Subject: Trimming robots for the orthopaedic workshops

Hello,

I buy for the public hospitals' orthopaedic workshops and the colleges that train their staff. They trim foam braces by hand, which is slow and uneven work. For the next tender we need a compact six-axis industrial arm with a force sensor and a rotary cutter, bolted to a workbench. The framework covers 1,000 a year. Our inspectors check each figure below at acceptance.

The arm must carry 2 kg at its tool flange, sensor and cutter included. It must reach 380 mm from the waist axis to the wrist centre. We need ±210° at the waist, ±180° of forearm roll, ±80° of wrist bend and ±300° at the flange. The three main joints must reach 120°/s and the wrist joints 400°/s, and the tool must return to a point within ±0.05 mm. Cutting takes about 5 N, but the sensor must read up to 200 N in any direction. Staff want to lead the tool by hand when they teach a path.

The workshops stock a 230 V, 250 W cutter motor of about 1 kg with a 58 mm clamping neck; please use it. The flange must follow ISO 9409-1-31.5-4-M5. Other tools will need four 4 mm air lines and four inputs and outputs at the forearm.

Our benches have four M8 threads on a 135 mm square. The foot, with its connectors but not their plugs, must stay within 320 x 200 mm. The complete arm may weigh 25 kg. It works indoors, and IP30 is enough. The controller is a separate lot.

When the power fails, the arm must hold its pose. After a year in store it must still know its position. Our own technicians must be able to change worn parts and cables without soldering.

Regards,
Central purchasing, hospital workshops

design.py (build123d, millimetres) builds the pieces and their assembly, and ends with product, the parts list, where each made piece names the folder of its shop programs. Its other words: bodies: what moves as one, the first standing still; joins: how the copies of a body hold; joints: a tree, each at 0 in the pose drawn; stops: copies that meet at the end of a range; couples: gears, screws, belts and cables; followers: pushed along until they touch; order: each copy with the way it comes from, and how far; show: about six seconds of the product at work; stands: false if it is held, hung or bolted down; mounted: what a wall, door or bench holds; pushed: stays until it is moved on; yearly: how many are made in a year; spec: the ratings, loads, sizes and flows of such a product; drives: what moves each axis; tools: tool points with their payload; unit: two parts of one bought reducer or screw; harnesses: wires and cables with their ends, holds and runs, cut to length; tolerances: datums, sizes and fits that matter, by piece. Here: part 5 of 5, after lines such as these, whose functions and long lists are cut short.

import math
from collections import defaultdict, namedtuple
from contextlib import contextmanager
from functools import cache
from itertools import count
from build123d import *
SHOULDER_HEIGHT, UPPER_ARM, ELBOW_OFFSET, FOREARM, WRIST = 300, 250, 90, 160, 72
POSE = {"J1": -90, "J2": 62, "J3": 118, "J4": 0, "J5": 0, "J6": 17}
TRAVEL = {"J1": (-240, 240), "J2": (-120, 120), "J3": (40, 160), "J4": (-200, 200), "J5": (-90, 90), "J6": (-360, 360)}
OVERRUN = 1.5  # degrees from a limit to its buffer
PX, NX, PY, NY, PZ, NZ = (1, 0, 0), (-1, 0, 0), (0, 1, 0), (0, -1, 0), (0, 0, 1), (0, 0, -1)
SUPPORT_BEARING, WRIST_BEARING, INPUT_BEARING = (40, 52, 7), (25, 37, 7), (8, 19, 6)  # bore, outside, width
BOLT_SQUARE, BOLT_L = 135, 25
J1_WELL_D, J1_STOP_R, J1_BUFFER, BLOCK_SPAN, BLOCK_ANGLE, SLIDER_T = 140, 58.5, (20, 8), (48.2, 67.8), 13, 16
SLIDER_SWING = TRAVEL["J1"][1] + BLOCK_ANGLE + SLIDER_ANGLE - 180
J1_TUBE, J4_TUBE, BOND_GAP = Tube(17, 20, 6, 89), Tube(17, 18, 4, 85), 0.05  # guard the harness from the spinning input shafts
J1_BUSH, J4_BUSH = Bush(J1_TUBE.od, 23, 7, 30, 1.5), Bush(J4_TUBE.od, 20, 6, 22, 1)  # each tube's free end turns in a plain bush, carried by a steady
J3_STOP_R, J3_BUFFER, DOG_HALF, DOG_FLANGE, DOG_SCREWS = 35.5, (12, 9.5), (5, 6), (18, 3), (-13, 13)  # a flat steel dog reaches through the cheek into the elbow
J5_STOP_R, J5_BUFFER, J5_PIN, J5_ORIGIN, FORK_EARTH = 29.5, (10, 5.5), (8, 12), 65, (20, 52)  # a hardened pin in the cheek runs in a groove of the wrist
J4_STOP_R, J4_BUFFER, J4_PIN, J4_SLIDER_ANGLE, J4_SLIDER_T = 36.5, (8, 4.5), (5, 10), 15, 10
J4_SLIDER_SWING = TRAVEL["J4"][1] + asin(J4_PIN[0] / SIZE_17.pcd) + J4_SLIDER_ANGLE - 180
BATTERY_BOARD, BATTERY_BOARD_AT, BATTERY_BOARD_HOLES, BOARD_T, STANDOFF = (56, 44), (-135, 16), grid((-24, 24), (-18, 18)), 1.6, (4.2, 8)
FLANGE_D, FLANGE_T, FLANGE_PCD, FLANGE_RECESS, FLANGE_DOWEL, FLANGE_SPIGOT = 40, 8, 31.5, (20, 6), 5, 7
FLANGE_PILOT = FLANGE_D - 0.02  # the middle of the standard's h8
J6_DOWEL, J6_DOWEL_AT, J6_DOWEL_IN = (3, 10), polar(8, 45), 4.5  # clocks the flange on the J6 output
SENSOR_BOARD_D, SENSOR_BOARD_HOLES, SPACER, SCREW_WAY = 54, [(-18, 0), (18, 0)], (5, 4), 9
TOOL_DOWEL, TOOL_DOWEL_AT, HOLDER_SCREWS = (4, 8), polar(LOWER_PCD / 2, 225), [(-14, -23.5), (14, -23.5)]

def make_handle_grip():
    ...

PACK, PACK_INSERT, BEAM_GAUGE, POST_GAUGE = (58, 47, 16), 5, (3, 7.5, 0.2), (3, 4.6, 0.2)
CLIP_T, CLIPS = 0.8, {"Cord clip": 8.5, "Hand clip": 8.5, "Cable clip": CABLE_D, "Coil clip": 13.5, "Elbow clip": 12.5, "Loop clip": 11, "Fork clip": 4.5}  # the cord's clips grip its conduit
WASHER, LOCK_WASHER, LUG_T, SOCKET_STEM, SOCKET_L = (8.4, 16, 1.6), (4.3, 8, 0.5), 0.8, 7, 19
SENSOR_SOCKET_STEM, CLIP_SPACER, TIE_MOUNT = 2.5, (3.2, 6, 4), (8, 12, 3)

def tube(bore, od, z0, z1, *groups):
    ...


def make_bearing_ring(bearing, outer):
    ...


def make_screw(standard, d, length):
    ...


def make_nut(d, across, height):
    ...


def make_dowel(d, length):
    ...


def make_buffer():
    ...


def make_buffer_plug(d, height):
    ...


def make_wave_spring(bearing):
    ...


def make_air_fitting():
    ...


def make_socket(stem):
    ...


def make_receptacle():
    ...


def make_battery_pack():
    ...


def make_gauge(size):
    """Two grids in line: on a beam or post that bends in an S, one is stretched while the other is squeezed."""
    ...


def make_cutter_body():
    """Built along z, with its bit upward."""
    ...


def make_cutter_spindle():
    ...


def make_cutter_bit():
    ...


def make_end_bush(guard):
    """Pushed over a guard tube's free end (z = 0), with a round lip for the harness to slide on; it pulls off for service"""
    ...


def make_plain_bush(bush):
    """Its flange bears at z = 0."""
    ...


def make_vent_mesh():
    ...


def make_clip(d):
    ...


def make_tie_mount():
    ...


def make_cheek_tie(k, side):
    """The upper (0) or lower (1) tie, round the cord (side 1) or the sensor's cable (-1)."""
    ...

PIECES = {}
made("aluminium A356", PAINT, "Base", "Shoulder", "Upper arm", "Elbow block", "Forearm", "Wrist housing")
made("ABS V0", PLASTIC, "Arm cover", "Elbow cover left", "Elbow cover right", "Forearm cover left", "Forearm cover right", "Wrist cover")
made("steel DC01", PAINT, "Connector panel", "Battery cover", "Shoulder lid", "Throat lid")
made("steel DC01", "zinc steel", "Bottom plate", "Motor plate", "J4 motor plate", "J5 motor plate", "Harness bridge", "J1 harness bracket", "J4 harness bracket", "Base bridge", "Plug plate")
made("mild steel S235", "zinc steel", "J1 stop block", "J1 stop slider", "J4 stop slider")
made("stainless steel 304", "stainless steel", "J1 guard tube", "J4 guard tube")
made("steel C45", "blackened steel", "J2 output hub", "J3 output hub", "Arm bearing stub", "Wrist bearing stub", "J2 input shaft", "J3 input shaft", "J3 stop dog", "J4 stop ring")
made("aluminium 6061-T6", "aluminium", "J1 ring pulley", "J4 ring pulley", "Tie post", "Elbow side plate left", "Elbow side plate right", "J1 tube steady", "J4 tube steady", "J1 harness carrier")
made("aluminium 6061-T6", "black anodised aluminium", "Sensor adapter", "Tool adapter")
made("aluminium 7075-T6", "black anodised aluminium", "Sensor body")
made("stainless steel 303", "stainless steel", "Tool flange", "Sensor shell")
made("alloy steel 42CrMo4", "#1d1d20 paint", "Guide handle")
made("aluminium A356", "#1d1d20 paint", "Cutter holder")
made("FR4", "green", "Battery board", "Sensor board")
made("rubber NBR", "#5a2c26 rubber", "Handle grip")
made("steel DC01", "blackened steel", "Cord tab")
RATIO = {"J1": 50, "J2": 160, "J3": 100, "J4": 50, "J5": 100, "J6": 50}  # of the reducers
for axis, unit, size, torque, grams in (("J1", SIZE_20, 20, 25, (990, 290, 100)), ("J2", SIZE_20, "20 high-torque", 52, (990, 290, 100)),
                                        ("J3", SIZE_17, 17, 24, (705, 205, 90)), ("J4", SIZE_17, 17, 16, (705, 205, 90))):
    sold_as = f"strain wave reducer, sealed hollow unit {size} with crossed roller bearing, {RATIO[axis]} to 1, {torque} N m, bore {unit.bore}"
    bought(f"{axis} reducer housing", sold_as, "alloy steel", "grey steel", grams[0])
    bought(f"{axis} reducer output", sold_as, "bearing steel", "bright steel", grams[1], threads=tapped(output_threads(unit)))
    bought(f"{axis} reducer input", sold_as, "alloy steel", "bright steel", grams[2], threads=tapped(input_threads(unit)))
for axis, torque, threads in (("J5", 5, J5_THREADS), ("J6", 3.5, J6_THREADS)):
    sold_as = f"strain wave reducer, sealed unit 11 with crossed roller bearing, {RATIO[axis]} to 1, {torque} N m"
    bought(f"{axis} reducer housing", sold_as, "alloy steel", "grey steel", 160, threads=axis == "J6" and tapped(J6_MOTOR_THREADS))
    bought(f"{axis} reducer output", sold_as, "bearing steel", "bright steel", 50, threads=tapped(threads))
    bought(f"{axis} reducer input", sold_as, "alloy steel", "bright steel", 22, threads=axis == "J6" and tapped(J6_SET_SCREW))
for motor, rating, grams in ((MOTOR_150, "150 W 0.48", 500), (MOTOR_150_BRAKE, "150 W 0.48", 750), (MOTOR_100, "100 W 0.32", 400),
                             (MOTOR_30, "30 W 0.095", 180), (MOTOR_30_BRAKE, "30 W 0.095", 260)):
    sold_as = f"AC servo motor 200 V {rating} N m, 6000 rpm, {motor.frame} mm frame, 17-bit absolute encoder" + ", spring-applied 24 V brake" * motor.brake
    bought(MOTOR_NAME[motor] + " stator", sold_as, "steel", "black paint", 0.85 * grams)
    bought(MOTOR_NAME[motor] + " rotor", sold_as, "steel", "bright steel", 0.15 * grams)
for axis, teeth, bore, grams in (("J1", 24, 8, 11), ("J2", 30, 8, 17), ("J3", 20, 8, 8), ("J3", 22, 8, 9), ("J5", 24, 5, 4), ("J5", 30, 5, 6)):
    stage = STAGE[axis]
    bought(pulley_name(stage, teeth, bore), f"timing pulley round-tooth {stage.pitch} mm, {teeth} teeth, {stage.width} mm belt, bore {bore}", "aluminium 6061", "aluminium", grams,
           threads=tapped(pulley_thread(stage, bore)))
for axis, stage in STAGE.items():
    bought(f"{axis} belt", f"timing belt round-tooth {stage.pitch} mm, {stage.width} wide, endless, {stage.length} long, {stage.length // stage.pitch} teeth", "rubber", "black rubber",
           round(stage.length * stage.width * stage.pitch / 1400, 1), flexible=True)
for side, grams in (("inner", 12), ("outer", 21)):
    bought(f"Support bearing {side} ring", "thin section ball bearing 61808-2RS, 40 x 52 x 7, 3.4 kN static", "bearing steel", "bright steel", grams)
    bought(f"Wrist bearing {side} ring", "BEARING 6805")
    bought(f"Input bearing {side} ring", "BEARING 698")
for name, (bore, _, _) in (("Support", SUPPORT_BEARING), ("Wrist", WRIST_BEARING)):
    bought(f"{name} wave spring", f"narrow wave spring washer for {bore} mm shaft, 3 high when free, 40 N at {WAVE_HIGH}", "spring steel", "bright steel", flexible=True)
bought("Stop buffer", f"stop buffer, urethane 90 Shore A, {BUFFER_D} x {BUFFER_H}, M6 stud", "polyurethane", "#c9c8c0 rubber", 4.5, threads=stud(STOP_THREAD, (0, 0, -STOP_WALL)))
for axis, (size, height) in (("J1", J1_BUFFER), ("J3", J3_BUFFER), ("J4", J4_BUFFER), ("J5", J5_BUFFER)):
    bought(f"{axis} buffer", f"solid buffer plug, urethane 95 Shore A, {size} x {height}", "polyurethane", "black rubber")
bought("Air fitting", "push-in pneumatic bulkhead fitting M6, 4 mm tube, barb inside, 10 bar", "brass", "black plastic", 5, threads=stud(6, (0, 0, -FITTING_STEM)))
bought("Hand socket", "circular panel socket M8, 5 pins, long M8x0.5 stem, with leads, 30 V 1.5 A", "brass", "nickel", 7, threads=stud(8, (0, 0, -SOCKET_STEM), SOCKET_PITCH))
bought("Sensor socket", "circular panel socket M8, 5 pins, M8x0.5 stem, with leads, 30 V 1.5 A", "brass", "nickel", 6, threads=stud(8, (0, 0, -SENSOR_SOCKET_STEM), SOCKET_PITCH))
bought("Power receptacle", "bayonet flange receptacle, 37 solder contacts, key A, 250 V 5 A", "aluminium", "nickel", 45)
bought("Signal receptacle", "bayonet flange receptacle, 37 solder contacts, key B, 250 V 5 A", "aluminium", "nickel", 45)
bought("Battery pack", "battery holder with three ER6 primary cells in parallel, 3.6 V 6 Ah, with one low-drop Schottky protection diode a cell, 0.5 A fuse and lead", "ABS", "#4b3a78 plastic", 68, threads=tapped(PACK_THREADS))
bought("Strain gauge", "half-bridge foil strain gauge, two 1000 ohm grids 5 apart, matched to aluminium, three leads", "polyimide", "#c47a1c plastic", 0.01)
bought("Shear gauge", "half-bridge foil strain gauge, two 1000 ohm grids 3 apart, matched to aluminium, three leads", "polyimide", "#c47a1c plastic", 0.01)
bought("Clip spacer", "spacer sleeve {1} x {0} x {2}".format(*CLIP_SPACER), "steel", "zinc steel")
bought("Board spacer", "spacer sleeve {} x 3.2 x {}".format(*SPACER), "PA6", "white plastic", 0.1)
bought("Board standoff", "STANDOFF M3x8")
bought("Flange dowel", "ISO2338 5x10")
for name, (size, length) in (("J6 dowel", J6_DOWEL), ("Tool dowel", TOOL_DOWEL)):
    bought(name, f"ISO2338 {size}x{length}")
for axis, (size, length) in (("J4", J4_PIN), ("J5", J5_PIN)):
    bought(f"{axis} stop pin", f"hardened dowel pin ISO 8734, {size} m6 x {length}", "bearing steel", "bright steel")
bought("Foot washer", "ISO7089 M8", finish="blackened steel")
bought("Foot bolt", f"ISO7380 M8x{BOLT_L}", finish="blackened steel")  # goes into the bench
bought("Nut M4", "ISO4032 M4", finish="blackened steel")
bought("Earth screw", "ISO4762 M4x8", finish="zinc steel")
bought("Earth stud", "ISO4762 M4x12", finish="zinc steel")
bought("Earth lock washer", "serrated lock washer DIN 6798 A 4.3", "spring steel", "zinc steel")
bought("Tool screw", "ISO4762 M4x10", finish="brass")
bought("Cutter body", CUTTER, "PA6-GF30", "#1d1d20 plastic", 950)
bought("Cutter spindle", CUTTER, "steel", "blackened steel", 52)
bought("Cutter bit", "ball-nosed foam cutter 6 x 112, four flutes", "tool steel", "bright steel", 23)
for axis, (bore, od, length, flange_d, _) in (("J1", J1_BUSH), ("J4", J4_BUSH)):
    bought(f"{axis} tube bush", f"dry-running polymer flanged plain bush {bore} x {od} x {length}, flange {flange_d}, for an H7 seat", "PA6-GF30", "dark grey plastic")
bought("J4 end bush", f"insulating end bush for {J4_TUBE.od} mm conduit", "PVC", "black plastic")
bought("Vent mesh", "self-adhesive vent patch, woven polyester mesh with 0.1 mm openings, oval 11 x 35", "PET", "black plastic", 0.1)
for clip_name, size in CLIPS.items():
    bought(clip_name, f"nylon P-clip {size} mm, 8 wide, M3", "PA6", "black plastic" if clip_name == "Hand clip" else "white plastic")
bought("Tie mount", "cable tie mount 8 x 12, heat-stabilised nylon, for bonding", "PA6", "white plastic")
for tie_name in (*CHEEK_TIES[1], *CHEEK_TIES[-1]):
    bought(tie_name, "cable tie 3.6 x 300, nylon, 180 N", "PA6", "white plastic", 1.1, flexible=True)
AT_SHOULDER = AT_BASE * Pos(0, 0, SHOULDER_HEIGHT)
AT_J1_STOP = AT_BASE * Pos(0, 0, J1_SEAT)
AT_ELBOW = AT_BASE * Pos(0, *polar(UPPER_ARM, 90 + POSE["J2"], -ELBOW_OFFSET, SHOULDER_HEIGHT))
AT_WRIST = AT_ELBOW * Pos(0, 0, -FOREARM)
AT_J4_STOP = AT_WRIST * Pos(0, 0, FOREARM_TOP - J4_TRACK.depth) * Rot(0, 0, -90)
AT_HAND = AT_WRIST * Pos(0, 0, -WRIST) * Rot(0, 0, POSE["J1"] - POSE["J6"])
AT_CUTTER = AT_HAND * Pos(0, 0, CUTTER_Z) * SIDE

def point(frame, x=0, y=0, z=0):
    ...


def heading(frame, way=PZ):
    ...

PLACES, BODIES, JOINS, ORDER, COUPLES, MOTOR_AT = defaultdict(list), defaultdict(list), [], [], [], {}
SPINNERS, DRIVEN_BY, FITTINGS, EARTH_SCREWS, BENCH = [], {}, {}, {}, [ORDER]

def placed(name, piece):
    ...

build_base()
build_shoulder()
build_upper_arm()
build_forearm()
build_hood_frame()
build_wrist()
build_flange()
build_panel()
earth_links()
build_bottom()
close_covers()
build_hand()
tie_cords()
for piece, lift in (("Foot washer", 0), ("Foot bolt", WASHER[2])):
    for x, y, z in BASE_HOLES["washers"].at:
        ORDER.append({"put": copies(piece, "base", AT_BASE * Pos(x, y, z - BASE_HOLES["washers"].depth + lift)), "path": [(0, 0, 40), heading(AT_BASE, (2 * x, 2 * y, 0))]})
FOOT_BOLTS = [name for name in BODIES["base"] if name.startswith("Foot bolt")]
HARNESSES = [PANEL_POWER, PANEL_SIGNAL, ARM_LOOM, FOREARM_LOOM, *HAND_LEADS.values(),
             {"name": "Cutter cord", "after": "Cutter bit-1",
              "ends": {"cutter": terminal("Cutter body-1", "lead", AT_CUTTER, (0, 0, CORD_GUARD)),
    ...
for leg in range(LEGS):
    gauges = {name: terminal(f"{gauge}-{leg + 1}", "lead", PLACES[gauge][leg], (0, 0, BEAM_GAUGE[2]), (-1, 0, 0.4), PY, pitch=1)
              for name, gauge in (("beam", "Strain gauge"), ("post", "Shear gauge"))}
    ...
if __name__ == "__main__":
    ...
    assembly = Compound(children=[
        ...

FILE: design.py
        *placed("Input bearing inner ring", make_bearing_ring(INPUT_BEARING, False)),  # Input bearing inner ring
        *placed("Support bearing outer ring", make_bearing_ring(SUPPORT_BEARING, True)),  # Support bearing outer ring
        *placed("Wrist bearing outer ring", make_bearing_ring(WRIST_BEARING, True)),  # Wrist bearing outer ring
        *placed("Input bearing outer ring", make_bearing_ring(INPUT_BEARING, True)),  # Input bearing outer ring
        *placed("Stop buffer", make_buffer()),  # Stop buffer
        *placed("J1 buffer", make_buffer_plug(*J1_BUFFER)),  # J1 buffer
        *placed("J3 buffer", make_buffer_plug(*J3_BUFFER)),  # J3 buffer
        *placed("J4 buffer", make_buffer_plug(*J4_BUFFER)),  # J4 buffer
        *placed("J4 stop pin", make_dowel(*J4_PIN)),  # J4 stop pin
        *placed("J5 buffer", make_buffer_plug(*J5_BUFFER)),  # J5 buffer
        *placed("J5 stop pin", make_dowel(*J5_PIN)),  # J5 stop pin
        *placed("Support wave spring", make_wave_spring(SUPPORT_BEARING)),  # Support wave spring
        *placed("Wrist wave spring", make_wave_spring(WRIST_BEARING)),  # Wrist wave spring
        *placed("Air fitting", make_air_fitting()),  # Air fitting
        *placed("Hand socket", make_socket(SOCKET_STEM)),  # Hand socket
        *placed("Sensor socket", make_socket(SENSOR_SOCKET_STEM)),  # Sensor socket
        *placed("Power receptacle", make_receptacle()),  # Power receptacle
        *placed("Signal receptacle", make_receptacle()),  # Signal receptacle
        *placed("Battery pack", make_battery_pack()),  # Battery pack
        *placed("Strain gauge", make_gauge(BEAM_GAUGE)),  # Strain gauge
        *placed("Shear gauge", make_gauge(POST_GAUGE)),  # Shear gauge
        *placed("Board spacer", tube(3.2, SPACER[0], 0, SPACER[1])),  # Board spacer
        *placed("Board standoff", tube(3, STANDOFF[0], 0, STANDOFF[1])),  # Board standoff
        *placed("Flange dowel", make_dowel(FLANGE_DOWEL, 10)),  # Flange dowel
        *placed("J6 dowel", make_dowel(*J6_DOWEL)),  # J6 dowel
        *placed("Tool dowel", make_dowel(*TOOL_DOWEL)),  # Tool dowel
        *placed("Clip spacer", tube(*CLIP_SPACER[:2], 0, CLIP_SPACER[2])),  # Clip spacer
        *placed("Foot washer", tube(*WASHER[:2], 0, WASHER[2])),  # Foot washer
        *placed("Foot bolt", make_screw("ISO7380", 8, BOLT_L)),  # Foot bolt
        *placed("Nut M4", make_nut(4, 7, 3.2)),  # Nut M4
        *placed("Earth screw", make_screw("ISO4762", 4, 8)),  # Earth screw
        *placed("Earth stud", make_screw("ISO4762", 4, 12)),  # Earth stud
        *placed("Earth lock washer", tube(*LOCK_WASHER[:2], 0, LOCK_WASHER[2])),  # Earth lock washer
        *placed("Tool screw", make_screw("ISO4762", 4, 10)),  # Tool screw
        *placed("Cutter body", make_cutter_body()),  # Cutter body
        *placed("Cutter spindle", make_cutter_spindle()),  # Cutter spindle
        *placed("Cutter bit", make_cutter_bit()),  # Cutter bit
        *placed("Handle grip", make_handle_grip()),  # Handle grip
        *placed("J4 end bush", make_end_bush(J4_TUBE)),  # J4 end bush
        *placed("J1 tube bush", make_plain_bush(J1_BUSH)),  # J1 tube bush
        *placed("J4 tube bush", make_plain_bush(J4_BUSH)),  # J4 tube bush
        *placed("Vent mesh", make_vent_mesh()),  # Vent mesh
        *placed("Cord clip", make_clip(CLIPS["Cord clip"])),  # Cord clip
        *placed("Hand clip", make_clip(CLIPS["Hand clip"])),  # Hand clip
        *placed("Cable clip", make_clip(CLIPS["Cable clip"])),  # Cable clip
        *placed("Coil clip", make_clip(CLIPS["Coil clip"])),  # Coil clip
        *placed("Elbow clip", make_clip(CLIPS["Elbow clip"])),  # Elbow clip
        *placed("Loop clip", make_clip(CLIPS["Loop clip"])),  # Loop clip
        *placed("Fork clip", make_clip(CLIPS["Fork clip"])),  # Fork clip
        *placed("Tie mount", make_tie_mount()),  # Tie mount
        *placed("Upper cord tie", make_cheek_tie(0, 1)),  # Upper cord tie
        *placed("Upper cable tie", make_cheek_tie(0, -1)),  # Upper cable tie
        *placed("Cord tie", make_cheek_tie(1, 1)),  # Cord tie
        *placed("Cable tie", make_cheek_tie(1, -1)),  # Cable tie
        *placed("Button screw M3x4", make_screw("ISO7380", 3, 4)),  # Button screw M3x4
        *placed("Button screw M3x5", make_screw("ISO7380", 3, 5)),  # Button screw M3x5
        *placed("Button screw M3x6", make_screw("ISO7380", 3, 6)),  # Button screw M3x6
        *placed("Button screw M3x8", make_screw("ISO7380", 3, 8)),  # Button screw M3x8
        *placed("Button screw M4x10", make_screw("ISO7380", 4, 10)),  # Button screw M4x10
        *placed("Cap screw M2.5x8", make_screw("ISO4762", 2.5, 8)),  # Cap screw M2.5x8
        *placed("Cap screw M3x8", make_screw("ISO4762", 3, 8)),  # Cap screw M3x8
        *placed("Cap screw M3x10", make_screw("ISO4762", 3, 10)),  # Cap screw M3x10
        *placed("Cap screw M3x12", make_screw("ISO4762", 3, 12)),  # Cap screw M3x12
        *placed("Cap screw M3x14", make_screw("ISO4762", 3, 14)),  # Cap screw M3x14
        *placed("Cap screw M3x16", make_screw("ISO4762", 3, 16)),  # Cap screw M3x16
        *placed("Cap screw M3x18", make_screw("ISO4762", 3, 18)),  # Cap screw M3x18
        *placed("Cap screw M3x20", make_screw("ISO4762", 3, 20)),  # Cap screw M3x20
        *placed("Cap screw M3x25", make_screw("ISO4762", 3, 25)),  # Cap screw M3x25
        *placed("Cap screw M4x10", make_screw("ISO4762", 4, 10)),  # Cap screw M4x10
        *placed("Cap screw M4x12", make_screw("ISO4762", 4, 12)),  # Cap screw M4x12
        *placed("Cap screw M4x14", make_screw("ISO4762", 4, 14)),  # Cap screw M4x14
        *placed("Cap screw M4x16", make_screw("ISO4762", 4, 16)),  # Cap screw M4x16
        *placed("Cap screw M4x20", make_screw("ISO4762", 4, 20)),  # Cap screw M4x20
        *placed("Cap screw M5x10", make_screw("ISO4762", 5, 10)),  # Cap screw M5x10
        *placed("Cap screw M5x16", make_screw("ISO4762", 5, 16)),  # Cap screw M5x16
        *placed("Countersunk screw M3x8", make_screw("ISO10642", 3, 8)),  # Countersunk screw M3x8
        *placed("Countersunk screw M3x10", make_screw("ISO10642", 3, 10)),  # Countersunk screw M3x10
        *placed("Countersunk screw M3x12", make_screw("ISO10642", 3, 12)),  # Countersunk screw M3x12
        *placed("Countersunk screw M4x12", make_screw("ISO10642", 4, 12)),  # Countersunk screw M4x12
        *placed("Countersunk screw M4x16", make_screw("ISO10642", 4, 16)),  # Countersunk screw M4x16
        *placed("Set screw M3x4", make_screw("ISO4026", 3, 4)),  # Set screw M3x4
        *placed("Set screw M3x6", make_screw("ISO4026", 3, 6)),  # Set screw M3x6
    ])

AXES = {"J1": ("base", "shoulder", AT_SHOULDER, PZ), "J2": ("shoulder", "upper arm", AT_SHOULDER, PX), "J3": ("upper arm", "elbow", AT_ELBOW * Pos(0, ELBOW_OFFSET), PX),
        "J4": ("elbow", "forearm", AT_WRIST, NZ), "J5": ("forearm", "wrist", AT_WRIST, PX), "J6": ("wrist", "flange", AT_WRIST, NZ)}
FLOATING_STOPS = {"J1": ("base", AT_J1_STOP, SLIDER_SWING + OVERRUN, "J1 stop block-2"), "J4": ("forearm", AT_J4_STOP, J4_SLIDER_SWING + OVERRUN, "J4 stop pin-1")}
# No torque is above the reducer's rating, or above the motor's through the belt (98%), less the drag of the reducer's seals and grease, through its teeth (85%).
# That drag hardly falls with the load: at the input it is 0.36 N m for J1, 0.31 for J2, 0.24 for J3, 0.27 for J4, and 0.016 for J5 and J6, whose input shafts are thin.
DUTY = {"J1": (24, 56, 300), "J2": (52, 120, 150), "J3": (23, 54, 300), "J4": (8.4, 14, 450), "J5": (4.9, 11, 450), "J6": (3, 8.3, 720)}  # N m rated, peak; degrees a second

product = {
    "name": "Compact six-axis industrial arm with force sensor and rotary cutter",
    "yearly": 1000,
    "pieces": PIECES,
    "bodies": dict(BODIES),
    "joins": JOINS,
    "tolerances": {"Tool flange": {"features": [{"at": [FLANGE_PILOT / 2, 0, FLANGE_T / 2], "size": "js8"}, {"at": [FLANGE_RECESS[0] / 2, 0, FLANGE_RECESS[1] / 2], "size": "H7"}]}},
    "joints": [*[{"name": axis, "type": "hinge", "on": on, "moves": moves, "at": point(frame), "axis": heading(frame, way), "range": [end - POSE[axis] for end in TRAVEL[axis]]}
                 for axis, (on, moves, frame, way) in AXES.items()],
               *[{"name": f"{axis} stop", "type": "hinge", "on": on, "moves": f"{axis} stop", "at": point(frame), "axis": PZ, "range": [-swing, swing]}
                 for axis, (on, frame, swing, _) in FLOATING_STOPS.items()],
               *SPINNERS, {"name": "spindle", "type": "hinge", "on": "flange", "moves": "spindle", "at": point(AT_CUTTER), "axis": heading(AT_CUTTER)}],
    "followers": [{"joint": f"{axis} stop", "between": [f"{axis} stop slider-1", dog], "pushed": True} for axis, (*_, dog) in FLOATING_STOPS.items()],
    "stops": [{"joint": f"{axis} stop", "at": way * swing, "between": [f"{axis} stop slider-1", f"{axis} buffer-{k + 1}"]}
              for axis, (_, _, swing, _) in FLOATING_STOPS.items() for k, way in enumerate((-1, 1))],
    # At J3 the reducer's output is held by the upper arm, and its housing turns with the elbow.
    "couples": [*[{"follows": f"{axis} input", "drive": axis, "ratio": ratio + 1 if axis == "J3" else -ratio, "unit": True,
                   "between": [f"{axis} reducer input-1", f"{axis} reducer {'housing' if axis == 'J3' else 'output'}-1"]} for axis, ratio in RATIO.items()], *COUPLES],
    "drives": [*[{"joint": axis, "by": DRIVEN_BY[axis], "rated": rated, "peak": peak, "speed": speed, "brake": MOTOR_AT[axis][0].brake}
                 for axis, (rated, peak, speed) in DUTY.items()],
               {"joint": "spindle", "by": DRIVEN_BY["spindle"], "rated": 0.06, "peak": 0.2, "speed": 150000}],
    "tools": [{"on": "Tool flange-1", "at": point(AT_HAND), "payload_kg": 2}],
    "harnesses": HARNESSES,
    "order": ORDER,
    "show": [{"move": {"J1": 30, "J2": -28, "J3": 8, "J5": 20}, "seconds": 1},
             {"move": {"J1": 30, "J2": 2, "J3": -22, "J5": 20, "J6": 30, "spindle": 1080}, "seconds": 1},
             {"move": {"J1": -25, "J2": 0, "J3": -10, "J4": 20, "J5": 10, "J6": -45, "spindle": 3240}, "seconds": 1.5},
             {"move": {"J1": -25, "J2": -30, "J3": -62, "J4": 90, "J5": 60, "J6": -90, "spindle": 5400}, "seconds": 1.5},
             {"move": {"J1": 0, "J2": 0, "J3": 0, "J4": 0, "J5": 0, "J6": 0, "spindle": 6480}, "seconds": 1.5}],
    "stands": False,
    "mounted": ["Base-1", *FOOT_BOLTS],
    # The arm weighs 19 kg; sensor, holder and cutter are estimated at 1.8 kg.
    "spec": {"grams": 20800, "ip": 30, "mates": [["Tool flange-1", f"PCD {FLANGE_PCD}"], ["Base-1", f"holes {BOLT_SQUARE}"]]},
}
